We supply catering equipment to restaurants and canteens, whose staff spend much of each shift carrying dishes.
We want a self-driving delivery robot with open trays, to run between kitchen and tables and bring used dishes back.

1. Volume is 1,500 a year. Factory cost is at most €2,200 each, tooling apart.
2. It has four open levels, each for 10 kg, 40 kg in all. Each takes a 280 mm plate with at least 160 mm clear above. The highest is at most 1,100 mm from the floor, for seated guests.
3. It is at most 1,400 mm tall, so staff see over it, and turns on the spot in a 750 mm aisle.
4. It weighs at most 65 kg empty, for a two-person lift.
5. It crosses 10 mm sills and 1:12 ramps, empty or full, and travels at up to 1 m/s. It stops within 0.5 m of the command.
6. Empty, it stays upright when pushed with 50 N at 1.2 m height from any side.
7. It finds its own way, and avoids people, table edges and steps.
8. It runs six hours on a charge and recharges within five, unattended at our dock or from a plug-in charger. The dock has two flat sprung pads, centred 99 and 130 mm above the floor, that meet the robot's rear. Both sources give 29 V at 5 A; the plug is 5.5 x 2.1 mm.
9. It shows guests ahead an upright advertising picture at least 400 mm high. Staff need a touch screen and an emergency stop within standing reach.
10. It knows when a level has been emptied.
11. A glass spilled on any level must not reach the electrics. No cables show, and surfaces wipe clean.
12. One person changes the battery with hand tools, with the upper trays in place.

## Design

**Three open sides, and something to hold them up**

Guests take dishes from the sides and the rear, so I want those open. Four corner posts would carry the trays easily but stand in the way of hands. I put one spine at the front and cantilever three trays from it; the fourth level is sunk into the base. The spine's front then carries the advertising screen, and a head on top carries the touch screen.

The upper trays repeat every 217 mm, with the top rim at 983. Each tray with its arms and lower shell takes 36 mm, which leaves about 182 mm above each lower mat, measured to the screw heads under the next tray. One tray mould serves all three levels, a direct answer to the cost limit.

Each tray lies on two 15 mm square steel tubes with 2 mm walls. The load's centre is 197 mm from the weld, so each arm sees 49 N x 197 mm = 9.7 N·m, or 27 MPa on a 355 mm³ section. The uprights are 30 mm tube, 2.5 mm thick. Three full trays put 3 x 98 N x 218 mm / 2 = 32 N·m into each, about 20 MPa at the screw holes. Two rails run back from the uprights under the bottom tray. The load falls between their screws, so the frame doesn't pry at the deck.

**Keeping the tyres on the floor**

Two driven wheels under the middle let the robot turn on the spot. With rigid casters round them, a sill would lift the tyres clear. Sprung motors would cure that, but a spring presses equally hard at 55 kg and at 95 kg, so the full robot would have the least grip for its weight.

So each wheel sits on a rocker, with its pivot 80 mm behind the axle and a caster 135 mm behind the pivot. The body stands on the two pivots and a nose caster. Driving forward, with the casters trailing, the tyres take 167/247, about two thirds, of what the pivots carry, and in reverse 103/183, so grip grows with payload. A light spring on each arm moves some weight from the nose caster to the tyres.

Travel follows from the floor. Backing over a 10 mm sill is the worst case, because the casters then trail forward: the arm tilts 10/183, or 3.1°, and the body 0.9° the other way. That is 4.0° of the 5° available. At the foot of a 1:12 ramp the tyre drops by up to 3.7° of 4°. Rubber stops end both strokes.

Three-point support is weak sideways. With the mass centre estimated 35 mm ahead of the axle, the robot resists 540 N x 91 mm = 49 N·m, which is 41 N at 1.2 m and too little. I add a sprung caster at each front corner. It follows the floor, and after 7 mm meets a rubber ring and catches the lean.

**Drive**

Geared motors with belts or couplings would fit, but cost more parts and width. I buy 6.5 inch hub motors, rated 8 N·m with a 15 N·m peak. Starting up the ramp full at 0.4 m/s² takes 95 kg x (0.4 + 0.81) = 115 N, or 4.8 N·m a wheel. Climbing a sill from rest is harder: an estimated 260 N on each tyre acts 39 mm from the sill's edge, which makes 10 N·m, within the peak. The rated 200 rpm would give 1.7 m/s, so the driver limits speed to 1 m/s.

The motor shaft lies on its flat in the aluminium arm under a bolted cap. The arm turns on a 10 mm pin in polymer bushes, and two dowels set each pivot fork straight on the plate.

**Base, shells and what the moulds ask**

A 6 mm steel bottom plate is the datum for everything that rolls. Four turned posts carry a 3 mm deck, and the deck carries the skirt and the spine frame. Both plates are laser cut, as are the folded sheet brackets.

For the shells, 3 mm ABS weighs 3.2 kg/m² against 7.9 for 1 mm steel, and helps with the mass limit. Thermoforming has cheaper tools but gives no screw bosses or sensor seats; at 1,500 a year I choose injection moulding. General draft is 1°, and 3° where mould halves shut against each other. The skirt needs one slide, for the charging openings. Other holes that lie across a mould's pull are drilled afterwards, which saves further slides. Metal sleeves take the pull of the M4 screws that hold the wheel guards, the nose cover and the front covers of spine and head.

**Seeing, and staying dry**

A lidar looks out of a slot round the front of the base. One depth camera looks 30° down for steps, and another 40° up for table edges. Five ultrasonic sensors and a rubber safety edge back them up. Behind dark windows in the spine, five rangers a level watch for dishes; their boards tilt 11° upward to look over the rim.

The slots would let spills in, so a walled island in the skirt separates them from the electrics. Kerbs stand round the lidar, the spine frame and the service opening. The lid's gasket lies at its very edge, so a spill stops where it can be wiped off.

**Power and cables**

Six hours at 80 W is 480 Wh, exactly a 24 V, 20 Ah lithium iron phosphate pack, which would fall short as soon as it aged. So I take 22 Ah, or 528 Wh. That pack is 167 mm high and ends just under the deck's top, where a flat strap holds it down. I also run the large screen's 17 W backlight at half power, which lowers the draw to about 72 W. Two nickel-plated brass bars meet the dock, with a socket above them. The large screen is a bare LCD module behind my own glass, which avoids paying for a second housing.

One loom climbs inside the spine and branches to each sensor board. Motor leads have slack for the arms' swing. No two sockets on the power board take the same plug.

**Building and opening it**

Arms, casters and electrics go on the bottom plate first, then the deck with its skirt. The spine frame, bottom tray surround and tray frames follow. The back cover slides over the arms, then come the trays, the front cover with its screen, and the head. Lidar and cameras enter through the nose, and the battery goes in last.

For a battery change, one lifts the bottom mat, undoes six lid screws and two strap screws, and pulls two plugs. The pack rises 225 mm and leaves rearward under the lowest upper tray. Near the top there is no more room for a hand above it, so one then holds it by its sides.

**Check against the brief**

1. Cost: not costed. Parts, moulding and assembly must be priced for 1,500 a year before release. The shared tray mould, hub motors, passive suspension and bare screen module serve it.
2. Levels: met. The smallest, at the bottom, is 394 x 324 mm; clearance is 182 mm and the top rim is at 983 mm. Over the top level the head leans above the mat's front, but about 340 mm of depth keeps 160 mm clear, enough for the plate. With 10 kg at a tray's rear edge, all on one arm, that arm sees 98 N x 389 mm / 355 mm³ = 107 MPa at its weld and about 128 MPa at its front screw hole, against a yield of 355 MPa.
3. Size: height is met at 1,265 mm. The robot sweeps 616 mm in a turn, or 648 mm while a corner caster flips outward. The caster guard below widens that, so the turn in the aisle is to be checked with it.
4. Mass: met at about 55 kg of 65 kg, to be weighed. The wheel brakes and caster guards below must fit into the difference.
5. Sills and ramps: the arms' travel and the torque are met; grip is to be tested. The corner casters have only 7 mm of upward travel, so on a 10 mm sill they lift the nose by a few millimetres, while the tyres stay down. A sill from rest needs friction of about 0.54, and I estimate 0.57 for stopping the full robot on the way down a ramp, which wet tile may not give. So the ramps are marked in its map, and the computer slows it to 0.5 m/s before each way down. There, braking at 0.5²/(2 x 0.42) = 0.3 m/s² is enough. For sills on wet tile, a tyre with more grip or a short run-up has to be worked out. Speed is met. Stopping takes 1²/(2 x 1.2) = 0.42 m on a floor that grips, which leaves only 0.08 s for the command to act: to be tested. If it acts later, the driver must brake harder.
6. Push: to be tested. I work out about 64 N sideways with the casters at their worst. Pushes from front and rear, which tilt the body on its arms as far as their stops, are still to be calculated.
7. Navigation: to be tested.
8. Running time: missed once the pack ages. A new one gives 528 Wh / 72 W = 7.3 h. With a fifth of its capacity gone, the 422 Wh left last 5.9 h, and the brakes below will shorten that. So before release the draw must fall to 70 W with the brakes included, and where to save the rest has to be worked out. Charging takes 22 Ah / 5 A = 4.4 h if the pack gets all the current. The robot's own 72 W would take 3 A of it, so while it charges the screens and lamps are off and both computers sleep. What is still drawn then, and the taper at the end, must fit into the 0.6 h that remain: to be tested. The bars stand at the dock's heights.
9. Screens and stop: met. The picture is 476 mm high, and the stop sits on the head, its top at 1,265 mm, with the touch screen's middle at about 1,185 mm. How well the dimmed picture shows in a bright canteen is to be tested.
10. Dish sensing: to be tested with glass and dark plates.
11. Spills: to be tested. The underside is open round the wheels, so this is an indoor machine. No cables show, and the ABS, glass and silicone surfaces wipe clean.
12. Battery: met. The pack is 167 mm high, and passes through the 184 mm between the bottom tray's rim and the lowest upper tray.

Two more weaknesses must go before release. The wheels have no mechanical brake: after an emergency stop a resistor slows the robot on a ramp but can't hold it, so it mustn't be left there. Each wheel needs a spring-applied brake that closes without power and holds at least 95 kg x 0.81 m/s² x 82.5 mm / 2 = 3.2 N·m, with a hand release for pushing. Where it fits at a hub motor, and how its coil is fed and switched, has to be worked out. And a corner caster swung outward reaches about 45 mm beyond the skirt, where it can meet a foot. So can the nose caster, 38 mm out after backing, and the rear casters, about 13 mm out in forward travel. A low guard that carries the safety edge must enclose each one's swing, and still clear the sills and turn within the 750 mm aisle. At the top of its travel a corner caster's fork passes only about 1 mm below the skirt's edge, so how the guard is fixed, and how the safety edge runs on to it, have to be worked out. Neither the wheel brakes nor the caster guards are in the model yet.

design.py (build123d, millimetres) builds the pieces and their assembly, and ends with product, the parts list, where each made piece names the folder of its shop programs. Its other words: bodies: what moves as one, the first standing still; joins: how the copies of a body hold; joints: a tree, each at 0 in the pose drawn; holds_by: the pair that keeps a setting, or hand, or load; stops: copies that meet at the end of a range; rolls: how it runs on the floor; springs: their two ends; cables: drawn only; order: each copy with the way it comes from, and how far; show: about six seconds of the product at work; along: threaded on before the wire is fixed; limbs: a latch, tab or flap that bends as part of its piece; carries: the load of its use; yearly: how many are made in a year; spec: the ratings, loads, sizes and flows of such a product; drives: what moves each axis; tools: tool points with their payload. Part 1 of 3:

FILE: design.py
"""Restaurant delivery robot: two hub motors on rockers and five casters under a spine with three trays and a tilted head."""

import functools
import math

from build123d import *

# +y is forward, the spine's side. One-off shells and plates are built about the robot's own origin.
# An outline is (half width, rear y, front y, rear corner radius, front corner radius).

# Mouldings
wall = 3
draft, shut_draft = 1, 3  # the edge of a window leans more, as the mould's halves shut on each other there
boss_d, boss_pilot = 8.4, 3.3  # for ST4.2 screws
well_d, well_wall = 10, 2  # sunk screw seats
limiter_d, limiter_bore, limiter_flange, limiter_press = 6.5, 5, (9.5, 0.8), 0.05  # a metal sleeve through the wall takes each M4 screw's pull
limiter_top = wall + limiter_flange[1]
seam_gap = 0.5
tongue_h, tongue_play = 2.5, 0.2  # each back cover has a tongue in a rebate of its front cover
clear = {3: 3.4, 4: 4.5, 5: 5.5, 6: 6.6, 8: 9}  # clearance holes, ISO 273 medium
coarse = {5: 5.8, 6: 7}  # in the welded frame, ISO 273 coarse
cover_hole = 5.5  # for screws of 4 and 4.2 between a moulding and the bent or welded frame
clinch_holes = {3: 4.2, 4: 5.4, 6: 8.7}  # for self-clinching nuts and standoffs

# Skirt
skirt_z, crease_z, slot_z, deck_z = 89, 213, 245, 279
skirt_plan = (226, -272, 271, 126, 131)
skirt_lean = 4
skirt_t, skirt_fillet = 3.5, 1.2  # its wall and the radius of its inside corners
skirt_sprue, sprue_relief = (156, -40), 12  # the deck has a hole over the sprue's mark
shoulder_plan = (210, -231, 243, 108, 110)
crease_r = 14
slot_half, slot_back = 146, 12  # the rear slot's half width; where the lidar slot ends on each flank
island_plan = (116, -218, 110, 4, 15)  # the walled middle, which shuts the electrics off from both slots
top_opening = (108, -210, 102, 4, 8)  # in its top, under the deck
kerb_h, kerb_t = 6, 2.5  # round the lidar, the spine frame and behind the rear slot, against spills
skirt_screws = [(x, y) for x in (-172, 172) for y in (-14, -150)]
bar_levels, bar_size, bar_sunk = (99, 130), (74, 8, 4), 1.5  # they stand proud of the wall, for the dock's flat spring pads
flap_z, flap_size, flap_t, flap_tab = 181, (42, 24), 1.5, (2, 14, 4)
flap_hole, flap_plug, flap_squeeze = (18, 16), 5.5, 0.4
anchor_x, anchor_d, strap_x, strap_t = -17, 4, -12.5, 0.8  # the stud that keeps the flap on the robot, and its hinge
bumper_h, bumper_t, bumper_end = 14, 8, 136
lead_x, lead_z, lead_d = 70, skirt_z + bumper_h / 2, 5  # where the bumper's lead passes the wall
sonar_d, sonar_z, sonar_xs, brow_z = 16, 138, (-78, 78), 230  # the third front sonar looks up from the shoulder
eye_z, eye_size, eye_hole = 172, (114, 56), (106, 46)  # the depth cameras' window
nose_half, nose_z, nose_lap, nose_screw_xs = 102, 105, 5, (-66, 66)  # the cover behind which cameras, lidar and driver come out

plate_z, plate_t = 100, 6
plate_top = plate_z + plate_t
plate_gap = 6
post_d, post_thread, post_drilled, end_chamfer = 16, 21, 25, 0.8
post_spigot, washer = (11, 2.5), (16, 8.4, 1.6)  # each end of a post centres in its plate; ISO 7089 M8
spigot_hole = post_spigot[0] + 0.4
fit_chamfer = 0.5  # leads a spigot, bush or shaft into its seat
post_places = [(side * x, y) for side in (-1, 1) for x, y in ((96, 78), (150, -125))]
deck_t = 3
deck_top = deck_z + deck_t
deck_opening = (85, -190, 100, 8, 8)  # the boards and the battery lift out through it
apron_y, apron_z, apron_half, apron_relief = -223, slot_z + 1, 120, 4  # the deck's rear flange, which laps the kerb of the rear slot
rear_sonar_xs, rear_sonar_z = (-104, 104), 260
motor_lead, lamp_lead, grommet_d = (69, 92), (196, -130), 16
grommet_places = [(side * x, y) for x, y in (motor_lead, lamp_lead) for side in (-1, 1)]

# Casters
caster_d, caster_w, caster_trail = 75, 32, 32
race_d, race_z, race_top, stem_flats = 36, 77, 87, 17  # the hexagon above the race is 13 high, for a plain spanner
stem_l, weld_nut_hole = 15, 12.5  # M10; DIN 929 M10
corner_x, corner_y, arm_x, rear_y = 201, 156, 109, -215
nose_caster = (0, 240)  # it runs ahead of the spine's weight, and meets a sill first
casters = {  # x, y and the angle it is swivelled to
    "front left": (-corner_x, corner_y, -28), "front right": (corner_x, corner_y, 0), "rear left": (-arm_x, rear_y, 180), "rear right": (arm_x, rear_y, 15),
    "nose": (*nose_caster, 0)}

# The two corner casters are lightly sprung. They follow the floor, and catch the robot if it leans
corner_bump, corner_droop = 7, 4
plunger_d, plunger_l, plunger_play, plunger_thread, plunger_drilled, tommy_d, tommy_z = 16, 28, 0.04, 17, 21, 4, 38
guide_size, guide_end, guide_bore, guide_mouth = (45, 30, 70), 12.5, 17, 2.5
guide_bush, guide_screws, guide_thread, guide_drilled = (18, 12), [(-24, -8), (-24, 8)], 16, 19
corner_hole, buffer_d, buffer_t = 22, 34, plate_z - race_top - corner_bump
corner_spring_d, corner_spring_wire, corner_spring_coils, corner_spring_free = 15, 1.6, 11, 49  # 22 N

# Drive units
# Each swing arm is a rocker, with a hub motor at its front and a rear caster at its tail. The body stands on the two pivots and the nose caster,
# so no wheel can hang in the air, and the tyres take two thirds of all that the pivots carry: their grip grows with the load.
wheel_d, wheel_w, wheel_x, axle_y = 165, 46, 171, 0
axle_z = wheel_d / 2
arm_w = 28
shaft_d, shaft_flats, shaft_end, shaft_play = 16, 13, 84, 0.04
pivot_y, pivot_z = -80, 45
arm_under, arm_over, arm_nose, nose_top, arm_top = 15, 17, 146, 2, 43.7  # from the pivot: the beam, the nose that carries the spring, the saddle of the shaft
tail_t, tail_over, tail_knees = 18, 14, (-98, -82)  # the tail rises through the plate, over the caster; where its two slopes end
bump, droop = 5, 4
pin_d, bush_d, bush_l, bush_flange = 10, 12, 9, 1
fork_t, fork_l, fork_under, fork_screw_ys = 4, 60, 12, (-10, 10)
dowel_d, dowel_l, dowel_ys, dowel_press, dowel_play = 5, 10, (-22, 22), 0.02, 0.03  # they set each wheel straight
dowel_slot = (6, dowel_d + 0.05)  # the front one stands in a slot, which takes up the scatter of their distance
fork_inside = arm_w + 2 * bush_flange + 0.6
fork_w = fork_inside + 2 * fork_t
cap_t, cap_l, cap_pitch, cap_thread, cap_drilled = 8, 48, 30, 14, 17
spring_y, spring_z = 50, 41  # it stands between the arm's nose and the bottom plate, and takes weight off the nose caster
spring_d, spring_wire, spring_coils, spring_free = 25, 2, 8, 80  # 30 N
stop_post_l, stop_post_d, stop_collar, stop_thread, stop_drilled = 44, 14, (20, 8), 12, 15  # its collar centres the spring
pad_d, pad_t, pad_y = 12.7, 3.6, -198
tail_y, tail_slot = -182, (34, 112)
tail_bay, tail_cover_t, tail_foot, tail_screw_y = (38, 116, 24), 2, 17, 69  # a cover shuts the slot, and carries the droop stop
guard_t, guard_w, guard_r, guard_z, guard_lobe, guard_screw_y = 2, 62, 93, -10, (90, 77, 17), 102  # over the wheel and its shaft

battery_size, battery_y = (160, 130, 167), -122  # it stands in an open box under one strap, and lifts straight out through the service opening
battery_socket_x, battery_socket_y = 63, 45  # power on the left and CAN on the right, sunk in its top
bay_size = (battery_size[0] + 4, battery_size[1] + 4)
box_t, box_side = 1.5, 60
foam_size, foam_r, foam_fitted, foam_ys = (140, 30, 5), 3, 3.75, (-42, 42)
battery_z = plate_top + box_t + foam_fitted
battery_top = battery_z + battery_size[2]
box_screws = [(x, y) for x in (-60, 60) for y in (-16, 16)]
hold_t, hold_end, hold_screw_xs = 2, 104, (-95, 95)  # the battery's strap
hold_z = battery_top + foam_fitted  # level with the deck's top, so that the strap is flat
shelf_size, shelf_z, shelf_leg, shelf_side, shelf_foot = (154, 124), 208, 60, 20, 16  # it carries the power board over the computer
shelf_screws = [(x, y * (shelf_size[1] / 2 + 10)) for x in (-20, 20) for y in (-1, 1)]
board_t, board_r, standoff_h = 1.6, 2, 8
power_size, power_y = (150, 124), 28
power_holes = [(x, y) for x in (-70, 70) for y in (-52, 52)]
power_z = shelf_z + standoff_h
plugs = {  # the middle of each socket on the power board
    "battery": (-57, 50), "driver": (57, 50), "dock": (-66, 22), "socket": (-66, 2), "switch": (-66, -32), "stop": (68, 8), "enable": (68, 22), "spine": (66, -16),
    "lamps": (66, -36), "computer": (54, -55), "rear sonars": (-32, -55), "trays": (-8, -55), "front sonars": (18, -55), "edge": (-50, -55), "brake": (1.5, 27.5)}
brake_peg, brake_peg_d = (4.2, 1.7), 1.8  # it locates that Mega-Fit socket
computer_size, computer_y = (126, 100, 32), power_y
computer_holes = [(x, y) for x in (-70, 70) for y in (-35, 35)]
driver_size, driver_y = (122, 97, 31), 160
driver_holes = [(x, y) for x in (-68, 68) for y in (-35, 35)]
resistor_size, resistor_at, resistor_flange, resistor_lug = (48, 65, 24), (128, 165), 4, 11  # the plate is its heat sink
resistor_holes = [(x, y) for x in (-18.5, 18.5) for y in (-17.5, 17.5)]
lidar_y, lidar_z, lidar_d, lidar_gap = 192, 214, 50, 3
lidar_holes = [(x, y) for x in (-20, 20) for y in (-18, 18)]
bridge_t, bridge_half, bridge_w, bridge_foot = 2, 78, 52, 17
bridge_holes = [(x * (bridge_half + 10), y) for x in (-1, 1) for y in (-16, 16)]
floor_feet, nose_tab_w = [(-42, 180), (42, 180)], 14
bracket_y, bracket_z, bracket_w = lidar_y + bridge_w / 2 + 2 * bridge_t, 169, 65  # where the cameras' bracket hangs on the bridge
camera_size, camera_pitch, lens_y = (90, 25, 25), 45, 255
camera_xs = (-camera_pitch / 2, camera_pitch / 2)
camera_aims = ((192, -30), (152, 40))  # height and tilt: one sees floor and steps from 120 ahead, the other table tops from 200 ahead
speaker_places, speaker_pitch, speaker_hole_d, speaker_ring = [(-170, -168), (170, -168)], 58, 8, 14
speaker_holes = [(x + at.position.X, y + at.position.Y) for x, y in speaker_places for at in (Location(), *PolarLocations(speaker_ring, 6))]
lamp_x, lamp_size = 210, (10, 180, 3)
panel_w, panel_zs, panel_gap, panel_rib = 76, (92, 196), 3.5, (2, 8)  # behind the skirt's rear wall
socket_d, socket_thread, socket_l, socket_flange, socket_nut = 12, 11, 16, (14, 2), (14, 2.5)  # a metal 10 A DC socket, M12x1
socket_sunk = 1  # its flange lies in a seat, clear of the flap's plug
bar_pitch, stud_d, stud_l = 56, 4, 22  # two brass studs are screwed and soldered into each bar
bar_studs = [(x, z - flap_z) for x in (-bar_pitch / 2, bar_pitch / 2) for z in bar_levels]  # on the wall, from the flap; the first two take the leads
stud_washer, stud_spring, stud_nut = (9, 4.3, 0.8), (9, 4.3, 0.5), (7, 3.2)  # ISO 7089, DIN 137 and ISO 4032 M4
lug_t, lug_l = 0.8, 16  # each lug lies between two nuts, so that no plastic has to keep its pressure
fork_screws, dowels = ([(x, pivot_y + y) for x in (-arm_x, arm_x) for y in ys] for ys in (fork_screw_ys, dowel_ys))
stop_posts, corners = [(-arm_x, spring_y), (arm_x, spring_y)], [(-corner_x, corner_y), (corner_x, corner_y)]
corner_screws = [(side * (corner_x + x), corner_y + y) for side in (-1, 1) for x, y in guide_screws]
bridge_screws = [(x, lidar_y + y) for x, y in bridge_holes]
unit_screws = [(x, driver_y + y) for x, y in driver_holes] + [(x, tail_y + y) for x in (-arm_x, arm_x) for y in (-tail_screw_y, tail_screw_y)]
guard_screws = [(x, axle_y + y) for x in (-wheel_x, wheel_x) for y in (-guard_screw_y, guard_screw_y)]
sheet_screws = [(x, y + y0) for y0, holes in ((battery_y, box_screws), (power_y, shelf_screws)) for x, y in holes]
resistor_screws = [(resistor_at[0] + x, resistor_at[1] + y) for x, y in resistor_holes]
speaker_screws = [(x + side * speaker_pitch / 2, y) for x, y in speaker_places for side in (-1, 1)]
computer_screws = [(x, computer_y + y) for x, y in computer_holes]
plate_threads = {6: fork_screws, 4: unit_screws + guard_screws + sheet_screws + resistor_screws, 3: speaker_screws + computer_screws}  # the bottom plate's tapped holes

# Bottom tray
surround_z, surround_top = deck_z + seam_gap, 328
surround_plan = (211, -232, 244, 98, 94)
surround_edge = 4
recess_plan, recess_depth = (197, -218, 106, 86, 66), 2.5
mat_t = 2
service_opening = (106, -190, 86, 6, 6)  # under the mat: power board, fuses and battery
lid_plan, lid_t, lid_screw_ys = (146, -204, 100, 13, 13), 4, (70, -45, -160)
lid_top = surround_top - recess_depth
gasket_w, gasket_t, gasket_fitted = 10, 5, 3.3  # at the lid's very edge: spills stop in the seam and can be wiped off
land_z = lid_top - lid_t - gasket_fitted
gutter_plan, hatch_kerb = (lid_plan[0] - gasket_w - 1, *service_opening[1:]), 5.5  # what drips as the lid is lifted stays outside the kerb

# Upper trays
tray_pitch = 217
tray_levels = [549 + tray_pitch * i for i in range(3)]  # the top of the rim
tray_plan = (205, -224, 159, 86, 20)
tray_edge, tray_wall, tray_floor = 13, 2.5, 7
tray_fillet = 0.7  # at the rim's root, above and below the floor; more would sink the rim's face
rim_drop, rim_half, rim_end = 3.5, 118, -128  # the rim is lower round the two rear corners
tray_ribs, rib_t, tray_rib_ys = 19, 1.3, (105, 47, -10, -67, -125)
pan_wall, pan_plan = 2.4, (155, -174, 154, 36, 16)
pan_gate_room = 0.6  # the pan's front rim stands back by this, for its gate's mark
tray_arm, tray_arm_wall, tray_arm_end = 15, 2, -150
tray_screw_ys, tray_boss = (tray_rib_ys[0], tray_rib_ys[-1]), (7.5, 2.8)  # for ST3.5 screws
tray_arm_z = -tray_ribs - tray_arm / 2
pan_z = -tray_ribs - tray_arm - pan_wall
root_t, root_h, root_waist, root_pitch = 6, 56, 20, 36
seal_side, seal_t, seal_hole, seal_r = 26, 2, tray_arm - 1.5, 2.5  # a rubber collar is stretched over each arm where it passes the cover
edge_seal, edge_seal_z = (300, 6, 2), -3.5  # foam fills the slit between tray and cover

# Spine frame
tube, tube_wall, frame_x, frame_y = 30, 2.5, 125, 186
frame_top, rail_end = 1032, -185
frame_back, frame_front = frame_y - tube / 2, frame_y + tube / 2
rail_top = deck_top + tube
sprue_pad = (0, frame_back - 4.5, surround_top + kerb_h)  # on the surround's kerb
rail_screw_ys = (130, -120)
rail_screws = [(x, y) for x in (-frame_x, frame_x) for y in rail_screw_ys]
lid_screws = [(x, y) for x in (-frame_x, frame_x) for y in lid_screw_ys]
rivet_nut_d = 6
tie_size, tie_levels = (342, 50, 4), (388, 690, 1007)
tie_crank_x, tie_crank = 146, 22  # its ends are cranked back toward the cover
tie_front = frame_front + tie_size[2]
cover_screw_x, front_screw_x = 163, 76
loom_x, loom_y, clip_size = 36, 195, (72, 16, 12)
screen_size, screen_y, screen_z = (292, 496, 11), tie_front + wall, 712  # a bare 21.5 inch LCD module, with M3 holes in its short edges
screen_lift, screen_hole_xs, tub_size = 4, (-110, 110), (294, 534)  # it hangs that far off its tub's floor, on two angles
angle_size, angle_t, angle_screw_xs, angle_screw_z, angle_boss_l = (240, 17, 14), 1.5, (-85, 85), 10.5, 12
screen_hole_h = screen_lift + screen_size[2] / 2
angle_screws = [(x, screen_z + end * (screen_size[1] / 2 + angle_screw_z)) for end in (-1, 1) for x in angle_screw_xs]
screen_port, screen_port_z = (96, 26), 935
controller_size, controller_at = (100, 50, 12), (-52, tie_front - 5, 870)  # the module's controller stands on the tub's back
controller_holes = [(x, z) for x in (-46, 46) for z in (-21, 21)]
controller_pilot_l = 6  # cored on into the tub's floor, clear of the screw's point
controller_screws = [(controller_at[0] + x, controller_at[1], controller_at[2] + z) for x, z in controller_holes]
neck_holes = [(x, z) for x in (-45, 45) for z in (-12, 12)]

# Spine covers
spine_z = surround_top + seam_gap
spine_half, spine_back, spine_seam, spine_front = 193, 160, 198, 226
back_corner, front_corners = 38, (42, 45, 72, 98, 110, 112, 106, 92)  # the front's, by collar row
cove_rows = [(331, 136), (340, 147), (351, 154), (366, 158.5), (385, spine_back)]  # z, back y
collar_rows = [  # z, half width, back y, seam y
    (1005, spine_half, spine_back, spine_seam), (1031, spine_half, 159, 197), (1055, 192.5, 154, 189), (1077, 191, 147, 174),
    (1096, 187, 139, 158), (1111, 179, 132, 145), (1121, 166, 127, 136), (1128, 146, 123, 130)]
roof = [(100, 1123), (132, 1126), (138, 1125), (240, 1054)]  # y, z: the spine's top, under the head
saddle_y, saddle_z, saddle_r = 137, 1117, 1100  # its edge dips in the middle
strip_size, strip_t = (272, 25), 2
strip_levels = [tray_levels[0] + 18 + tray_pitch * i for i in range(-1, 3)]
sensor_size, sensor_holes, sensor_y, sensor_plug_x = (304, 22), [(-146, 0), (146, 0)], 167, 90
ranger_xs, ranger_h, ranger_eye, ranger_web = (-120, -60, 0, 60, 120), 1.8, (3, 4), 1  # a web parts each ranger's emitter from its receiver
sensor_tilt, eye_rise, sensor_pilot = 11, 0.8, (2.3, 5.4)  # the boards look up, so that their 27 degree cones pass over mat and rim and under the next tray
sensor_way = (0, -math.cos(math.radians(sensor_tilt)), math.sin(math.radians(sensor_tilt)))
housing_t = 2  # behind each window
spine_tongue = (189.8, 191.1, 660, 670)  # inner and outer x, length and middle height
ledge_xs, ledge_size = (-90, 90), (30, 2, 4)  # on these the screen's seat rests on the middle tie
pinholes = [(x, z) for x in (-183, 183) for z in (605, 822)]
glass_size, glass_r, glass_t = (308, 546), 12, 3
tape_w, tape_t = 5, 0.6  # the glass of both screens lies on foam tape, which lets the ABS grow and shrink under it
sprue_hole = 6  # each cover fills from two sprues on or near its middle line, behind the screen or a tray; they are drilled out
front_sprues, back_sprues = [(20, tie_front, z) for z in (530, 900)], [(0, spine_back, z + tray_arm_z) for z in tray_levels[::2]]

# Head. Its own axes: across, up the slope (v) and out of the face (w).
head_at, head_tilt = (0, 153, 1169), 43
head_plane = Plane(head_at, x_dir=(-1, 0, 0), z_dir=(0, math.cos(math.radians(head_tilt)), math.sin(math.radians(head_tilt))))
face_rows = [  # the top's v and w, the bottom's v and w, half width, corner radius
    (129, -5, -129, -5, 152, 76), (116, 11, -128, 11, 151.5, 75), (101, 27, -126, 27, 150, 73), (88, 39, -123, 39, 147, 69), (77, 46, -118, 46, 142, 63)]
hood_rows = [  # the top's y and z, the bottom's y and z, half width at the top and at the bottom, corner radius
    (74, 1261, 246, 1074, 152, 152, 76), (48, 1257, 231, 1076, 149, 151, 76), (26, 1251, 217, 1079, 141, 150, 74),
    (10, 1242, 205, 1083, 125, 147, 69), (2, 1231, 193, 1089, 104, 140, 60), (6, 1219, 180, 1098, 78, 124, 46)]
face_w, face_v = face_rows[-1][1], (face_rows[-1][0] + face_rows[-1][2]) / 2
touch_glass, touch_module = (240, 160, 12), (229, 143, 5)
face_screws = [(x, face_v + v) for x in (-130, 130) for v in (-34, 34)]
sky_y, sky_z, sky_d, sky_hole, sky_t = 91, 1260, 38, 22, 1.5  # the ceiling camera's window
stop_at, stop_tilt, stop_hole, stop_travel = (0, 22, 1248), 20, 16, 4  # for a 16 mm panel hole
stop_d, stop_seat, stop_drill = 25, 4.5, 16.25  # the cap; the wall between bezel and nut
stop_way = (0, -math.sin(math.radians(stop_tilt)), math.cos(math.radians(stop_tilt)))
head_tongue = (148.7, 150.1, 100)  # inner and outer x, and length
vent_z, vent_size = 1172, (51.5, 3.5)
dimple_at, dimple_way, dimple_d, dimple_depth = (127, 110, 1152), (0.4, -0.6, -0.7), 10, 0.8  # one on each side of the back
yoke_t, yoke_w, yoke_half, neck_half = 5, -4, 138, 62  # the head's bracket
sky_tab_y, sky_tab_top, sky_pitch, sky_screw_z = 108, 1243, 18, 1233
sky_holes = [(x, sky_tab_y - yoke_t / 2, sky_screw_z) for x in (-sky_pitch / 2, sky_pitch / 2)]
ear_x, ear_y, ear_z, ear_w = 72, 129, 1152, 20
hood_screws = [(x, ear_y - yoke_t / 2, ear_z) for x in (-ear_x, ear_x)] + [(x, tie_front, 1093.5) for x in (-48, 48)]
loom_hole, loom_z, loom_slot = 32, 1052, 20  # open below, so that the bracket is lowered over the loom
neck_plug_at, neck_plug_size = (-104, 0), (10, 26, 8)
android_size, android_v = (100, 76, 14), -16
android_socket_xs = (-20, 0, 20)  # 12 V, Ethernet, HDMI
android_holes = [(x, android_v + v) for x in (-45, 45) for v in (-33, 33)]

UP, DOWN, FORE, AFT = (0, 0, 1), (0, 0, -1), (0, 1, 0), (0, -1, 0)
STANDING = (Align.CENTER, Align.CENTER, Align.MIN)
HANGING = (Align.CENTER, Align.CENTER, Align.MAX)


# Sketches and features that several pieces share

def facing(at, way):
    """A plane through a point, with its x across the robot where it can be."""
    return Plane(at, x_dir=(0, 1, 0) if abs(Vector(way).X) > 0.9 else (1, 0, 0), z_dir=way)


def inset(outline, by):
    half, rear, front, r_rear, r_front = outline
    return half - by, rear + by, front - by, r_rear - by, r_front - by


def plan(outline, z=0):
    half, rear, front, r_rear, r_front = outline
    with BuildSketch(Plane.XY.offset(z)) as s:
        with Locations((0, (rear + front) / 2)):
            Rectangle(2 * half, front - rear)
        fillet([v for v in s.vertices() if abs(v.Y - rear) < 0.01], r_rear)
        fillet([v for v in s.vertices() if abs(v.Y - front) < 0.01], r_front)
    return s.sketch


def pocket(at, way, size, r, depth, taper=draft):
    """A rounded block that has its size at a point and grows along a way."""
    with BuildPart() as p:
        with BuildSketch(facing(at, way)):
            RectangleRounded(*size, r)
        extrude(amount=depth, taper=-taper)
    return p.part


def peg(at, way, d, length, taper=draft):
    """A round pin that has its diameter at a point and grows along a way."""
    with BuildPart(facing(at, way)) as p:
        if taper:
            Cone(d / 2, d / 2 + length * math.tan(math.radians(taper)), length, align=STANDING)
        else:
            Cylinder(d / 2, length, align=STANDING)
    return p.part


def at_level(edges, axis, level):
    """The edges that lie at one level along an axis."""
    return [e for e in edges if all(abs((e @ k).dot(axis.direction) - level) < 0.01 for k in (0, 0.5, 1))]


def creases(part, least=30):
    """The edges at which two faces meet in a corner."""
    faces = {}
    for face in part.faces():
        for edge in face.edges():
            faces.setdefault(edge, []).append(face.normal_at(edge @ 0.5))
    return [edge for edge, normals in faces.items() if normals[0].get_angle(normals[-1]) > least]


def boss(tip, way, length, d=boss_d, pilot=boss_pilot):
    """A screw boss from its free end to the wall, cored all the way."""
    with BuildPart() as p:
        add(peg(tip, way, d, length, 0.6))
        add(peg(tip, way, pilot, length, -0.5 if length > 5 * pilot else 0), mode=Mode.SUBTRACT)
    return p.part


def well(seat, way, depth):
    """A sunk screw seat: the cup, and the room in it for head and limiter. seat is the cup's underside."""
    floor = Vector(seat) + Vector(way) * wall
    with BuildPart() as room:
        add(peg(floor, way, well_d, depth))
        add(peg(seat, way, limiter_d - limiter_press, wall, 0))
    return peg(seat, way, well_d + 2 * well_wall, depth), room.part


def tongues(inner, outer, length, play=0):
    """A tongue on each side of a seam at z = 0, with sloping ends; or with play the rebate that takes it."""
    inner, outer, length = inner - 10 * play, outer + play, length + 10 * play
    with BuildPart() as p:
        for z, a, b, run in ((-seam_gap / 2, inner, outer, 0), (tongue_h + 2 * play, inner + 0.05, outer - 0.3, 4)):
            with BuildSketch(Plane.XY.offset(z)), Locations(((a + b) / 2, 0)):
                Rectangle(b - a, length - 2 * run)
        loft(ruled=True)
        mirror(about=Plane.YZ)
    return p.part


def folded(plane, middle, t, width):
    """Sheet bent along a middle line, with an inside radius of one thickness, to both sides of a plane."""
    points = [Vector(p) for p in middle]
    ways = [(b - a).normalized() for a, b in zip(points, points[1:])]
    lefts = [Vector(-w.Y, w.X) for w in ways]
    mitres = [lefts[0], *((a + b) / (1 + a.dot(b)) for a, b in zip(lefts, lefts[1:])), lefts[-1]]
    with BuildPart() as p:
        with BuildSketch(plane) as s:
            Polygon(*[q - m * t / 2 for q, m in zip(points, mitres)], *[q + m * t / 2 for q, m in zip(points, mitres)][::-1], align=None)
            for q, m, a, b in zip(points[1:], mitres[1:], ways, ways[1:]):
                inward = m * math.copysign(t / 2, a.cross(b).Z)
                fillet(s.vertices().sort_by_distance(q + inward)[0], t)
                fillet(s.vertices().sort_by_distance(q - inward)[0], 2 * t)
        extrude(amount=width / 2, both=True)
    return p.part


def inward(curve, by):
    """A row of points moved square to their curve, to its left."""
    out = []
    for k, (a, b) in enumerate(curve):
        (a0, b0), (a1, b1) = curve[max(k - 1, 0)], curve[min(k + 1, len(curve) - 1)]
        step = math.hypot(a1 - a0, b1 - b0)
        out.append((a - by * (b1 - b0) / step, b + by * (a1 - a0) / step))
    return out


def skirt_wall(z, front):
    """The plane of the skirt's front or rear wall, at a height."""
    lean, way = skirt_lean / (crease_z - skirt_z), 1 if front else -1
    return facing((0, skirt_plan[2 if front else 1] - way * lean * (z - skirt_z), z), (0, way, lean))


# Base shells. Each body is the outer shape, or with "under" the surface that far beneath it.

@functools.cache
def skirt_body(under=0):
    below = 10 if under else 0
    lean = skirt_lean / (crease_z - skirt_z)
    with BuildPart() as p:
        loft([plan(inset(skirt_plan, under - below * lean), skirt_z - below), plan(inset(skirt_plan, skirt_lean + under), crease_z - under / 4),
              plan(inset(shoulder_plan, 0.7 * under), deck_z - under)], ruled=True)
        fillet([e for e in p.edges() if abs(e.center().Z - crease_z + under / 4) < 0.01], crease_r - under)
        add(slots(under), mode=Mode.SUBTRACT)
        if under == skirt_t:  # the inside corners
            fillet([e for e in creases(p.part) if e.center().Z > crease_z], skirt_fillet)
    return p.part


def slots(under):
    """The lidar slot, which runs round the island, and the rear slot."""
    floor, high = slot_z - under, deck_z - slot_z + 5
    with BuildPart() as p:
        with BuildSketch(Plane.XY.offset(floor)), Locations((0, slot_back - under + 200)):
            Rectangle(700, 400)
        extrude(amount=high, taper=-2)
        extrude(plan(inset(island_plan, under), floor), amount=high, taper=2, mode=Mode.SUBTRACT)
        with BuildSketch(Plane.XY.offset(floor)), Locations((0, island_plan[1] + under - 50)):
            Rectangle(2 * (slot_half + under), 100)
        extrude(amount=high, taper=-2)
        fillet([e for e in creases(p.part) if e.center().Z < deck_z], skirt_fillet + under)
    return p.part


def rear_notch():
    """The switch and the rear sonars reach in here, over a kerb."""
    return pocket((0, island_plan[1] + 4, slot_z + kerb_h), UP, (2 * rear_sonar_xs[1] + 20, 24), 2, deck_z - slot_z, 3)


def on_rear_wall(x, y, out=0):
    """A point of the skirt's rear wall, measured from the middle of the flap."""
    return skirt_wall(flap_z, False).from_local_coords((x, y, out))


def brow():
    """The plane of the nose cover's shoulder, at the third front sonar."""
    foot, rise = skirt_plan[2] - skirt_lean, deck_z - crease_z
    lean = (foot - shoulder_plan[2]) / rise
    return facing((0, foot - lean * (brow_z - crease_z), brow_z), (0, 1, lean)).offset(wall / 2)


def nose_face(z):
    """The plane of the nose cover's front, at a height."""
    return skirt_wall(z, True).offset(wall / 2)


def behind_wall(x, z, front):
    return skirt_wall(z, front).origin + Vector(x, (skirt_t + 2) * (-1 if front else 1), 0)


@functools.cache
def skirt_ports():
    """What the side core forms in the rear wall."""
    inside = lambda x, z: behind_wall(x, z, False)
    seats = [pocket(on_rear_wall(0, z - flap_z, -bar_sunk), skirt_wall(z, False).z_dir, [side + 0.4 for side in bar_size[:2]], 2.2, 12, 3) for z in bar_levels]
    holes = [peg(inside(x, flap_z + y), AFT, clear[stud_d] + 0.4, 12, 0) for x, y in bar_studs] + [peg(inside(anchor_x, flap_z), AFT, anchor_d, 40, 0)]
    return seats + holes + [pocket(inside(0, flap_z), AFT, flap_hole, 4, 40)]


def nose_line(over=20):
    """The middle of the nose cover's wall, with "over" to spare at each end: up the skirt's face and shoulder, and back over the slot's floor, which it drains forward."""
    crease = skirt_plan[2] - skirt_lean
    edge = crease - (crease - shoulder_plan[2]) * (slot_z - crease_z) / (deck_z - crease_z)
    return [(skirt_wall(nose_z - over, True).origin.Y, nose_z - over), (crease, crease_z), (edge, slot_z),
            (lidar_y - over, slot_z + (edge - lidar_y + over) * math.tan(math.radians(draft)))]


def nose_room(by=0):
    """The nose cover's outline, grown by "by". It widens upward and forward: the skirt's mould and its own shut along its sides."""
    slope, front, back = math.tan(math.radians(shut_draft)), skirt_plan[2] + 10, lidar_y - by
    with BuildPart() as p:
        for z in (nose_z - by, deck_z):
            half = nose_half + by + (z - nose_z) * slope
            with BuildSketch(Plane.XY.offset(z)):
                Polygon((half, front), (-half, front), ((front - back) * slope - half, back), (half - (front - back) * slope, back), align=None)
        loft(ruled=True)
    return p.part


def nose_wall(t):
    return folded(Plane.YZ, nose_line(), t, 3 * nose_half)


@functools.cache
def nose_rebate():
    return nose_wall(wall + 0.2) & nose_room(seam_gap)


@functools.cache
def skirt_moulding():
    with BuildPart() as p:
        add(skirt_body())
        add(skirt_body(skirt_t), mode=Mode.SUBTRACT)
        extrude(plan(top_opening, deck_z - 2 * wall), amount=3 * wall, mode=Mode.SUBTRACT)
        add(rear_notch(), mode=Mode.SUBTRACT)
        for d, places in ((14, rail_screws), (post_d + 3, post_places)):  # for the deck's rear nuts and posts
            add([peg((x, y, deck_z - skirt_t), UP, d, skirt_t, 0) for x, y in places if y < slot_back], mode=Mode.SUBTRACT)
        add([nose_rebate(), nose_room(-nose_lap)], mode=Mode.SUBTRACT)
        add(peg((0, lidar_y, slot_z + kerb_h), DOWN, lidar_d + 2 * (lidar_gap + kerb_t), kerb_h + 1) - nose_room(seam_gap))
        add(lidar_way(), mode=Mode.SUBTRACT)
        for x, y in skirt_screws:  # bosses under the deck
            add(peg((x, y, deck_z - 14), UP, boss_d, 13))
            add(peg((x, y, deck_z - 15), UP, boss_pilot + 0.2, 16, -0.6), mode=Mode.SUBTRACT)
        for x, y in floor_feet:  # on the lidar's bridge
            add(peg((x, y, lidar_z), UP, 11, slot_z - skirt_t - lidar_z + 0.5))
            add(peg((x, y, lidar_z), UP, 7.5, slot_z - skirt_t - lidar_z, -0.6), mode=Mode.SUBTRACT)
        add(skirt_ports(), mode=Mode.SUBTRACT)
    return p.part


def lidar_way():
    return peg((0, lidar_y, slot_z + kerb_h), DOWN, lidar_d + 2 * lidar_gap, kerb_h + 2 * wall, shut_draft)


def make_skirt():
    with BuildPart() as p:
        add(skirt_moulding())
        add(peg(behind_wall(lead_x, lead_z, True), FORE, lead_d, 4 * wall, 0), mode=Mode.SUBTRACT)
    return p.part


def nose_wells():
    return [well((x, bracket_y, bracket_z), FORE, skirt_wall(bracket_z, True).origin.Y - bracket_y) for x in nose_screw_xs]


def nose_ports():
    return [peg(behind_wall(x, sonar_z, True), FORE, sonar_d, 4 * wall, 0) for x in sonar_xs] + [pocket(behind_wall(0, eye_z, True), FORE, eye_hole, 6, 4 * wall)]


def nose_bore():
    return peg((0, lidar_y, slot_z - wall), UP, lidar_d + 2 * lidar_gap, 20, 0)


@functools.cache
def nose_moulding():
    with BuildPart() as p:
        add(nose_wall(wall))
        add(peg((0, lidar_y, slot_z + kerb_h), Vector(DOWN).rotate(Axis.X, -draft), lidar_d + 2 * (lidar_gap + kerb_t), kerb_h - 1, 0))  # the front half of the lidar's kerb
        add(nose_room(), mode=Mode.INTERSECT)
        add([nose_bore(), *nose_ports()], mode=Mode.SUBTRACT)
        for cup, room in nose_wells():
            add(cup)
            add(room, mode=Mode.SUBTRACT)
    return p.part


def make_nose_cover():
    with BuildPart() as p:
        add(nose_moulding())
        add(peg(brow().origin, -brow().z_dir, sonar_d, 2 * wall, 0), mode=Mode.SUBTRACT)
    return p.part


def make_flap():  # z = 0 lies on the wall
    plug, barb = [side + flap_squeeze for side in flap_hole], flap_plug - 1
    with BuildPart() as p:
        add(pocket((0, 0, flap_t), DOWN, flap_size, 5, flap_t, 0))
        add(pocket((-anchor_x, 0, flap_t + flap_tab[2]), DOWN, flap_tab[:2], 0.8, flap_tab[2], 3))  # lift tab
        add(pocket((strap_x, 0, strap_t), UP, (1.5, flap_size[1] + 4), 0.2, flap_t, 30), mode=Mode.SUBTRACT)
        add(pocket((0, 0, -flap_plug), UP, plug, 4.2, flap_plug))  # plug, squeezed into its hole
        add([pocket((0, 0, -barb + way[2]), [-c for c in way], plug, 4.2, 1, 25) for way in (UP, DOWN)])  # its barb slopes both ways
        add(pocket((0, 0, 0), DOWN, [side - 2.5 for side in flap_hole], 3, flap_plug), mode=Mode.SUBTRACT)
        add([peg((anchor_x, 0, 0), DOWN, anchor_d, skirt_t + 1, 0), peg((anchor_x, 0, -skirt_t - 2.8), UP, anchor_d - 1, 2.5, 27)])
    return p.part


def make_bumper():
    lean = skirt_lean / (crease_z - skirt_z)
    with BuildPart() as p:
        extrude(plan(inset(skirt_plan, -bumper_t), skirt_z), amount=bumper_h)
        fillet(p.edges().filter_by(Plane.XY), 6)
        loft([plan(skirt_plan, skirt_z), plan(inset(skirt_plan, 30 * lean), skirt_z + 30)], ruled=True, mode=Mode.SUBTRACT)
        split(bisect_by=facing((0, bumper_end, 0), FORE))
    return p.part


@functools.cache
def surround_body(under=0):
    below = 10 if under else 0
    with BuildPart() as p:
        extrude(plan(inset(surround_plan, under - below * math.tan(math.radians(2))), surround_z - below), amount=surround_top - surround_z - under + below, taper=2)
        fillet(p.edges().group_by(Axis.Z)[-1], surround_edge - under)
        extrude(plan(inset(recess_plan, -under), lid_top - under), amount=10, mode=Mode.SUBTRACT)
        extrude(plan(inset(lid_plan, -seam_gap - under), land_z - under), amount=20, taper=-draft, mode=Mode.SUBTRACT)  # the gasket's land
        extrude(plan(inset(gutter_plan, -under), rail_top + wall - under), amount=land_z - rail_top - wall, taper=-draft, mode=Mode.SUBTRACT)  # the gutters lie on the rails
    return p.part


@functools.cache
def make_surround():
    with BuildPart() as p:
        add(surround_body())
        add(surround_body(wall), mode=Mode.SUBTRACT)
        add(hatch_way(kerb_t))
        add(hatch_way(), mode=Mode.SUBTRACT)
        for x, y in lid_screws:  # spacers under the lid
            add(peg((x, y, lid_top - lid_t), DOWN, 11.6, lid_top - lid_t - rail_top - 1))
            add(peg((x, y, rail_top), UP, rivet_nut_d + 2, lid_top - rail_top, 0), mode=Mode.SUBTRACT)
        add(frame_way(kerb_t))  # a kerb under the spine's covers
        add(peg(sprue_pad, DOWN, 5, kerb_h + 1))
        add(frame_way(), mode=Mode.SUBTRACT)
    return p.part


def hatch_way(by=0):
    """The service opening, or with "by" the kerb round it"""
    with BuildPart() as p:
        extrude(plan(inset(service_opening, -by), rail_top + wall + hatch_kerb), amount=hatch_kerb + (1 if by else 2 * wall), dir=DOWN, taper=-draft)
    return p.part


def frame_way(by=0):
    """Where the spine frame passes the surround, or with "by" the kerb round it"""
    size = (tie_size[0] + 4 + 2 * by, tie_front - frame_back + 4 + 2 * by)
    return pocket((0, (frame_back + tie_front) / 2, surround_top + kerb_h), DOWN, size, 3 + by, kerb_h + (1 if by else 2 * wall))


def make_service_lid():  # z = 0 is its top
    with BuildPart() as p:
        extrude(plan(lid_plan), amount=-lid_t)
        with Locations(*lid_screws):
            CounterSinkHole(clear[4] / 2, 9 / 2, counter_sink_angle=90)
    return p.part


def make_lid_gasket():
    with BuildPart() as p:
        extrude(plan(lid_plan), amount=-gasket_t)
        extrude(plan(inset(lid_plan, gasket_w)), amount=-gasket_t, mode=Mode.SUBTRACT)
    return p.part


base_mat_plan = inset(recess_plan, seam_gap)


def make_base_mat():
    with BuildPart() as p:
        extrude(plan(base_mat_plan), amount=mat_t)
    return p.part


# Upper trays; z = 0 is the top of the rim

@functools.cache
def make_tray():
    under = tray_floor + tray_wall
    with BuildPart() as p:
        extrude(plan(tray_plan, -tray_edge), amount=tray_edge, taper=2)
        fillet(p.edges().group_by(Axis.Z)[-1], 1)
        extrude(plan(inset(tray_plan, tray_wall + 1), -tray_floor), amount=tray_floor, taper=-3, mode=Mode.SUBTRACT)
        extrude(plan(inset(tray_plan, tray_wall), -tray_edge), amount=tray_edge - under, taper=2, mode=Mode.SUBTRACT)
        fillet([e for z in (-tray_floor, -under) for e in at_level(p.edges(), Axis.Z, z)], tray_fillet)
        with BuildSketch(Plane.XY.offset(-rim_drop)):
            with Locations(*[(x * (rim_half + 60), rim_end - 60) for x in (-1, 1)]):
                Rectangle(120, 120)
        extrude(amount=rim_drop + 1, taper=-30, mode=Mode.SUBTRACT)
        with BuildSketch(Plane.XY.offset(-tray_ribs)):  # ribs that lie on the arms
            with Locations(*[(0, y) for y in tray_rib_ys]):
                Rectangle(2 * pan_plan[0] + 40, rib_t)
        extrude(amount=tray_ribs - under + 0.5, taper=-draft)
        with BuildSketch(Plane.XY.offset(-tray_ribs)):
            with Locations(*[(x, (pan_plan[1] + pan_plan[2]) / 2 - 12) for x in (-frame_x, 0, frame_x)]):
                Rectangle(rib_t, pan_plan[2] - pan_plan[1] + 16)
        extrude(amount=tray_ribs - under + 0.5, taper=-draft)
        for x in (-frame_x, frame_x):
            for y in tray_screw_ys:
                add(peg((x, y, -tray_ribs), UP, tray_boss[0], tray_ribs - under + 0.5))
                add(peg((x, y, -tray_ribs), UP, tray_boss[1], tray_ribs - under + 0.5, 0), mode=Mode.SUBTRACT)
    return p.part


pan_rim, pan_top = inset((*tray_plan[:2], tray_plan[2] - pan_gate_room, *tray_plan[3:]), tray_wall + 0.4), -tray_floor - tray_wall - tray_fillet


@functools.cache
def pan_body(under=0):
    floor = (*inset(pan_plan, 0.3 * under)[:2], pan_plan[2] - under, *pan_plan[3:], pan_z + under)
    knee, top = (*inset(pan_rim, under + 0.2), -tray_edge - 2 + 0.6 * under), (*inset(pan_rim, under), pan_top + under / 2)
    between = lambda a, b, share=0.5: [u + (v - u) * share for u, v in zip(a, b)]
    sections = lambda *rows: [plan(row[:5], row[5]) for row in rows]
    with BuildPart() as p:
        if under < pan_wall:
            loft(sections(floor, knee, top), ruled=True)
        else:  # the inside is rounded at the knee and at the floor
            low, high = between(knee, floor, 0.03), between(knee, top, 0.35)
            for rows in ((floor, low), (low, between(knee, between(low, high)), high), (high, top)):
                loft(sections(*rows))
            fillet(p.edges().group_by(Axis.Z)[0], pan_wall / 2)
    return p.part


def pan_notches():
    return [pocket((x, pan_plan[2], pan_z + pan_wall), UP, (tray_arm + 1, 16), 1, 30, shut_draft) for x in (-frame_x, frame_x)]


@functools.cache
def make_tray_pan():  # the tray's underside
    with BuildPart() as p:
        add(pan_body())
        add(pan_body(pan_wall), mode=Mode.SUBTRACT)
        add(pan_notches(), mode=Mode.SUBTRACT)
        with Locations(*[(x, y, pan_z) for x in (-frame_x, frame_x) for y in tray_screw_ys]):
            Hole(clear[4] / 2)
    return p.part


tray_mat_plan = inset(tray_plan, tray_wall + 1.8)


def make_tray_mat():
    with BuildPart() as p:
        extrude(plan(tray_mat_plan), amount=mat_t)
    return p.part


def make_arm_seal():
    with BuildPart() as p:
        with BuildSketch():
            RectangleRounded(seal_side, seal_side, seal_r)
            RectangleRounded(seal_hole, seal_hole, seal_r, mode=Mode.SUBTRACT)
        extrude(amount=seal_t)
    return p.part


def make_edge_seal():
    with BuildPart() as p:
        Box(*edge_seal, align=STANDING)
    return p.part


# Spine covers

def spine_section(z, half, far, seam, corner):
    """Half of the spine's section, from its flat face to a little past the seam."""
    rim = seam + math.copysign(2, seam - far)
    flat = half - corner
    with BuildSketch(Plane.XY.offset(z)) as s:
        with BuildLine():
            for side in (-1, 1):
                Bezier((side * flat, far), (side * (flat + 0.55 * (half - flat)), far), (side * (half - 0.3), (rim + far) / 2), (side * half, rim))
            Line((-flat, far), (flat, far))
            Line((-half, rim), (half, rim))
        make_face()
    return s.sketch


@functools.cache
def spine_body(front, under=0):
    def section(z, half, back, seam, row=0):
        if front:
            return spine_section(z, half, spine_front - under, seam - under / 3, front_corners[row] - under)
        return spine_section(z, half, back, seam + under / 3, min(back_corner - under, seam + 4 - back))

    edge = inward([(half, z) for z, half, _, _ in collar_rows], under)
    collar = [section(z, half, row[2] + under * (1 + 0.1 * k), row[3] + under * 0.1 * k, k) for k, ((half, z), row) in enumerate(zip(edge, collar_rows))]
    cove = inward(cove_rows, under)[:-1] + [(cove_rows[-1][0], spine_back + under)]
    level = lambda z, y: section(z, spine_half - under, y, spine_seam)
    with BuildPart() as p:
        loft(collar[:4])
        loft(collar[3:])
        extrude(collar[0], amount=collar_rows[0][0] - (spine_z - 20 if front else cove[-1][0]), dir=DOWN)
        if not front:
            loft([level(*row) for row in cove])
            extrude(level(*cove[0]), amount=20, dir=DOWN)
        bottom = spine_z - (4 if under else 0)
        with BuildSketch(Plane.YZ):
            Polygon((roof[0][0], bottom), (roof[-1][0], bottom), *inward(roof[::-1], under), align=None)
        extrude(amount=spine_half + 10, both=True, mode=Mode.INTERSECT)
        centre = saddle_z + saddle_r
        with BuildSketch(Plane.YZ):  # with draft both ways from the seam
            Polygon(*[(saddle_y + y, centre + r) for y, r in ((-50, 0), (50, 0), (50, saddle_r + under + 0.6), (0, saddle_r + under), (-50, saddle_r + under + 0.6))], align=None)
        revolve(axis=Axis((0, 0, centre), FORE), mode=Mode.SUBTRACT)
    return p.part


@functools.cache
def spine_beyond(front):
    """All that lies across the seam from the front or the back cover."""
    gap, far = (seam_gap / 2, -100) if front else (-seam_gap / 2, 400)
    seam = [(y + gap, z) for z, _, _, y in collar_rows]
    with BuildPart() as p:
        with BuildSketch(Plane.YZ):
            with BuildLine():
                Spline(*seam, tangents=[(0, 1), (-0.7, 0.7)])
                Polyline(seam[-1], (seam[-1][0], 1250), (far, 1250), (far, 200), (seam[0][0], 200), seam[0])
            make_face()
        extrude(amount=300, both=True)
    return p.part


def strip_recesses():
    return [pocket((0, spine_back + strip_t, z), AFT, (strip_size[0] + 0.6, strip_size[1] + 0.6), 4.3, 30) for z in strip_levels]


def spine_tongues(play=0):
    return facing((0, spine_seam, spine_tongue[3]), FORE) * tongues(*spine_tongue[:3], play)


sensor_seats = [facing((0, sensor_y, z), sensor_way) for z in strip_levels]  # the face of each board that carries the rangers


def seated(pegs, lift=0):
    """Pegs on the cover's inside, cut off along the sensor boards' faces or "lift" ahead of them."""
    with BuildPart() as p:
        add(pegs)
        with Locations(*[seat.offset(lift) for seat in sensor_seats]):
            Box(2 * spine_half, 2 * sensor_size[1], 10, align=HANGING, mode=Mode.SUBTRACT)
    return p.part


@functools.cache
def spine_back_moulding():
    seat, long = spine_back + strip_t, sensor_y + 3
    with BuildPart() as p:
        for z in strip_levels:  # a housing behind each window
            add(pocket((0, seat + housing_t, z), AFT, (strip_size[0] + 5, strip_size[1] + 5), 6.5, 28))
        add([boss((x, frame_front - tie_crank, z), AFT, 20) for x in (-cover_screw_x, cover_screw_x) for z in tie_levels])
        add(seated([pocket((x, long, z + 0.5), AFT, (5.8, 7), 2.8, 27, 0.6) for x, _ in sensor_holes for z in strip_levels]))  # oval, for slanted screws
        add(spine_body(False, wall / 2) + spine_beyond(False), mode=Mode.INTERSECT)
        add(spine_body(False) - spine_body(False, wall) - spine_beyond(False))
        add(strip_recesses(), mode=Mode.SUBTRACT)
        rangers = [(x, z + eye_rise) for x in ranger_xs for z in strip_levels]  # each looks out through two eyes
        add(seated([pocket((x, long, z), AFT, (12, 8), 2, long - seat - 1, 0) for x, z in rangers], ranger_h))
        add([pocket((x + side * (ranger_eye[0] + ranger_web) / 2, long, z), AFT, ranger_eye, 0.5, long - seat, 0) for x, z in rangers for side in (-1, 1)], mode=Mode.SUBTRACT)
        add(seated([peg((sensor_plug_x, long, z + dz), AFT, 3, long - seat - 1) for z in strip_levels for dz in (-7, 7)]))  # they back the board's socket
        add(spine_tongues())
        for z in tray_levels:  # the tray arms pass here
            add([pocket((x, spine_back - 1, z + tray_arm_z), FORE, (tray_arm + 4, tray_arm + 4), 2, wall + 2, 0) for x in (-frame_x, frame_x)], mode=Mode.SUBTRACT)
        add([peg((x, spine_back - 1, z), FORE, 3, 28, 0) for x, z in pinholes], mode=Mode.SUBTRACT)
    return p.part

sensor_pilots = [seat.from_local_coords((x, y)) for seat in sensor_seats for x, y in sensor_holes]


def make_spine_back():
    with BuildPart() as p:
        add(spine_back_moulding())
        add([peg(at, sensor_way, *sensor_pilot, 0) for at in sensor_pilots] + [peg(at, FORE, sprue_hole, wall, 0) for at in back_sprues], mode=Mode.SUBTRACT)
    return p.part


def front_wells():
    return [well((x, tie_front, z), FORE, spine_front - tie_front - 1.5) for x in (-front_screw_x, front_screw_x) for z in tie_levels[::2]]


def angle_pilots():
    return [peg((x, screen_y, z), AFT, boss_pilot + 0.2, angle_boss_l + wall, -0.6) for x, z in angle_screws]


def neck_slot():
    """Where the head's bracket and the loom pass the spine's top."""
    return pocket((0, tie_front - 14, 1074.5), FORE, (2 * neck_half + 3, 21), 2, 36, shut_draft)


def screen_tub(by=0):
    """The sunk seat of the large screen, or with "by" the surface that far behind it."""
    with BuildPart() as p:
        add(pocket((0, screen_y - by, screen_z), FORE, [side + 2 * by for side in tub_size], 2 + by, spine_front - screen_y + (by - 2 if by else 1)))
        fillet(p.edges().group_by(Axis.Y)[0], wall / 2 + by)
    return p.part


def spine_front_room():
    """The room behind the front cover's wall and round the screen's seat, with its corners rounded"""
    with BuildPart() as p:
        add(spine_body(True, wall))
        slope = p.faces().filter_by(GeomType.PLANE).filter_by(lambda f: f.normal_at().Z > 0.5).sort_by(SortBy.AREA)[-1]  # under the roof
        fillet([e for e in slope.edges() if e.center().Y > spine_back], wall)
        add(screen_tub(wall), mode=Mode.SUBTRACT)
        root = [e for e in at_level(creases(p.part), Axis.Y, spine_front - wall) if abs(e.center().Z - screen_z) < glass_size[1] / 2]
        fillet(root, wall / 2)
    return p.part


@functools.cache
def spine_front_moulding():
    with BuildPart() as p:
        add(spine_body(True))
        add([spine_front_room(), spine_beyond(True)], mode=Mode.SUBTRACT)
        add(spine_tongues(tongue_play), mode=Mode.SUBTRACT)
        add([pocket((x, tie_front, tie_levels[1] + (tie_size[1] + ledge_size[1]) / 2), AFT, ledge_size[:2], 0.5, ledge_size[2], -0.5) for x in ledge_xs])
        add(screen_tub(), mode=Mode.SUBTRACT)
        add(pocket((0, spine_front - 1, screen_z), FORE, (glass_size[0] + 2, glass_size[1] + 2), 13, 2, 0), mode=Mode.SUBTRACT)
        add([peg((x, tie_front - angle_boss_l, z), FORE, boss_d, angle_boss_l + 1, 0.6) for x, z in angle_screws])
        add(angle_pilots(), mode=Mode.SUBTRACT)
        add([boss(tip, FORE, tie_front - tip[1] + 1, 6.4, sensor_pilot[0]) for tip in controller_screws])
        add([peg(tip, FORE, sensor_pilot[0], controller_pilot_l, 0) for tip in controller_screws], mode=Mode.SUBTRACT)
        add(pocket((0, tie_front, screen_port_z), FORE, screen_port, 6, wall, 0), mode=Mode.SUBTRACT)
        for cup, room in front_wells():
            add(cup)
            add(room, mode=Mode.SUBTRACT)
        add([peg((x, spine_front - 5, tie_levels[-1] + z), FORE, well_d, 6, 0) for x, z in neck_holes], mode=Mode.SUBTRACT)  # for the driver
        add(neck_slot(), mode=Mode.SUBTRACT)
    return p.part


def make_spine_front():
    with BuildPart() as p:
        add(spine_front_moulding())
        add([peg(at, FORE, sprue_hole, wall, 0) for at in front_sprues], mode=Mode.SUBTRACT)
    return p.part


def make_screen_angle():  # origin on the tub's floor at the module's edge, with y away from the module
    length, foot, high = angle_size
    with BuildPart() as p:
        add(folded(Plane.YZ, [(foot, angle_t / 2), (angle_t / 2, angle_t / 2), (angle_t / 2, high)], angle_t, length))
        add([peg((x, 0, screen_hole_h), FORE, clear[3], angle_t, 0) for x in screen_hole_xs], mode=Mode.SUBTRACT)
        with Locations(*[(x, angle_screw_z) for x in angle_screw_xs]):
            Hole(cover_hole / 2)
    return p.part


def make_window(size, r, t):
    with BuildPart() as p:
        with BuildSketch():
            RectangleRounded(*size, r)
        extrude(amount=t)
    return p.part


def make_sensor_window():
    return make_window(strip_size, 4, strip_t)


def make_screen_glass():
    return make_window(glass_size, glass_r, glass_t)


def glass_tape(length, width, r):
    """Foam tape round the edge of a pane"""
    with BuildPart() as p:
        with BuildSketch():
            RectangleRounded(length, width, r)
            RectangleRounded(length - 2 * tape_w, width - 2 * tape_w, tape_w, mode=Mode.SUBTRACT)
        extrude(amount=tape_t)
    return p.part


def make_screen_tape():
    return glass_tape(*glass_size, glass_r)


def make_touch_screen_tape():
    return glass_tape(*touch_glass)


def make_camera_window():
    return make_window(eye_size, 10, strip_t)


def make_screw_cover():
    return peg((0, 0, 0), UP, well_d + 6, 0.4, 0)


def make_ceiling_window():
    with BuildPart() as p:
        Cylinder(sky_d / 2, sky_t, align=STANDING)
    return p.part


# Head

def head_body(rows, under):
    """A loft through rounded sections that stand across the yz plane, closed by the last one."""
    tops, lows = [r[:2] for r in rows], [r[2:4] for r in rows]
    end = Vector(0, *tops[-1]) - Vector(0, *lows[-1])
    normal = Vector(1, 0, 0).cross(end).normalized()
    way = math.copysign(1, normal.dot(Vector(0, *tops[-1]) - Vector(0, *tops[0])))
    tops, lows = inward(tops, way * under), inward(lows, -way * under)
    sunk = -normal * way * under
    tops[-1], lows[-1] = [(y + sunk.Y, z + sunk.Z) for y, z in (rows[-1][:2], rows[-1][2:4])]
    sections = []
    for k, (top, low, (*_, r)) in enumerate(zip(tops, lows, rows)):
        top, low, side = Vector(0, *top), Vector(0, *low), under * (1 - 0.7 * (k / (len(rows) - 1)) ** 2)
        if k == len(rows) - 1:
            top, low = top - end.normalized() * 0.4 * under, low + end.normalized() * 0.4 * under
        with BuildSketch(Plane((top + low) / 2, (1, 0, 0), Vector(1, 0, 0).cross(top - low))) as s:
            at_top, at_bottom, length = rows[k][4] - side, rows[k][-2] - side, (top - low).length / 2
            Polygon((at_top, length), (-at_top, length), (-at_bottom, -length), (at_bottom, -length), align=None)
            fillet(s.vertices(), r - side)
        sections.append(s.sketch)
    with BuildPart() as p:
        loft(sections)
    return p.part


@functools.cache
def face_body(under=0):
    return head_body(face_rows, under)


@functools.cache
def hood_body(under=0):
    return head_body(hood_rows, under)


sky_at, sky_way = head_plane.to_local_coords(Vector(0, sky_y, sky_z)), head_plane.to_local_coords(Vector(head_at) + Vector(UP))


def sky_seat(high=8):
    """The ceiling window's seat. Its front edge leans along the mould's pull."""
    plane, lean = facing(sky_at, sky_way), high * (1 / math.tan(math.radians(head_tilt)) + 0.1)
    with BuildPart() as p:
        for z, grown, longer in ((0, 0.6, 0.2), (high, 1.2, lean)):
            with BuildSketch(plane.offset(z)):
                with Locations((0, -longer / 2)):
                    SlotCenterToCenter(longer, sky_d + grown, rotation=90)
        loft(ruled=True)
    return p.part


def face_wells():
    return [well((x, v, yoke_w), UP, face_w - yoke_w - 1.5) for x, v in face_screws]


@functools.cache
def head_front_moulding():  # in the head's axes
    with BuildPart() as p:
        add(face_body())
        split(bisect_by=Plane.XY.offset(seam_gap / 2))
        add(face_body(wall), mode=Mode.SUBTRACT)
        fillet(at_level(p.edges(), Axis.Z, face_w - wall), wall)
        add(tongues(*head_tongue, tongue_play), mode=Mode.SUBTRACT)
        add(pocket((0, face_v, face_w - 1), UP, (touch_glass[0] + 1, touch_glass[1] + 1), touch_glass[2] + 0.5, 2, 0), mode=Mode.SUBTRACT)
        add(pocket((0, face_v, face_w - 5), UP, (touch_module[0] + 1, touch_module[1] + 1), 1, 6, 0), mode=Mode.SUBTRACT)
        for cup, room in face_wells():
            add(cup)
            add(room, mode=Mode.SUBTRACT)
        add(sky_seat(), mode=Mode.SUBTRACT)
    return p.part


def make_head_front():
    with BuildPart() as p:
        add(head_front_moulding())
        add(peg(sky_at, -sky_way, sky_hole, 6, 0), mode=Mode.SUBTRACT)
    return p.part


def stop_flat():
    """The stop button's seat, open to the rear."""
    return pocket(facing(stop_at, stop_way).from_local_coords((0, -10, 0)), stop_way, (stop_d + 1, stop_d + 21), stop_d / 2, 6, 10)


def vent():
    return pocket((0, 82, vent_z), AFT, vent_size, 1.5, 25, shut_draft)


def dimples():
    ways = [(Vector(side * dimple_at[0], *dimple_at[1:]), Vector(side * dimple_way[0], *dimple_way[1:]).normalized()) for side in (-1, 1)]
    return [peg(at - way * dimple_depth, way, dimple_d, 2, 65) for at, way in ways]


def neck_notch():
    return pocket((0, tie_front - 2, 1076), FORE, (2 * neck_half + 3, 22), 2, 50, shut_draft)


@functools.cache
def head_back_moulding():
    with BuildPart() as p:
        add([boss(tip, AFT, 36) for tip in hood_screws])
        add(pocket(Vector(stop_at) - Vector(stop_way) * stop_seat, stop_way, (24, 24), 2, 7, 3))  # a flat for the button's nut
        add(hood_body(wall / 2), mode=Mode.INTERSECT)
        add(hood_body() - hood_body(wall))
        split(bisect_by=head_plane.offset(-seam_gap / 2), keep=Keep.BOTTOM)
        add(head_plane * tongues(*head_tongue))
        add([stop_flat(), neck_notch(), vent(), *dimples()], mode=Mode.SUBTRACT)
    return p.part


def make_head_back():
    with BuildPart() as p:
        add(head_back_moulding())
        add(peg(stop_at, -Vector(stop_way), stop_drill, stop_seat + 2, 0), mode=Mode.SUBTRACT)
    return p.part


def yoke_at(y):
    """The point of the bracket's sloping middle line at y."""
    origin = head_plane.offset(yoke_w - yoke_t / 2).origin
    return y, origin.Z + (origin.Y - y) / math.tan(math.radians(head_tilt))
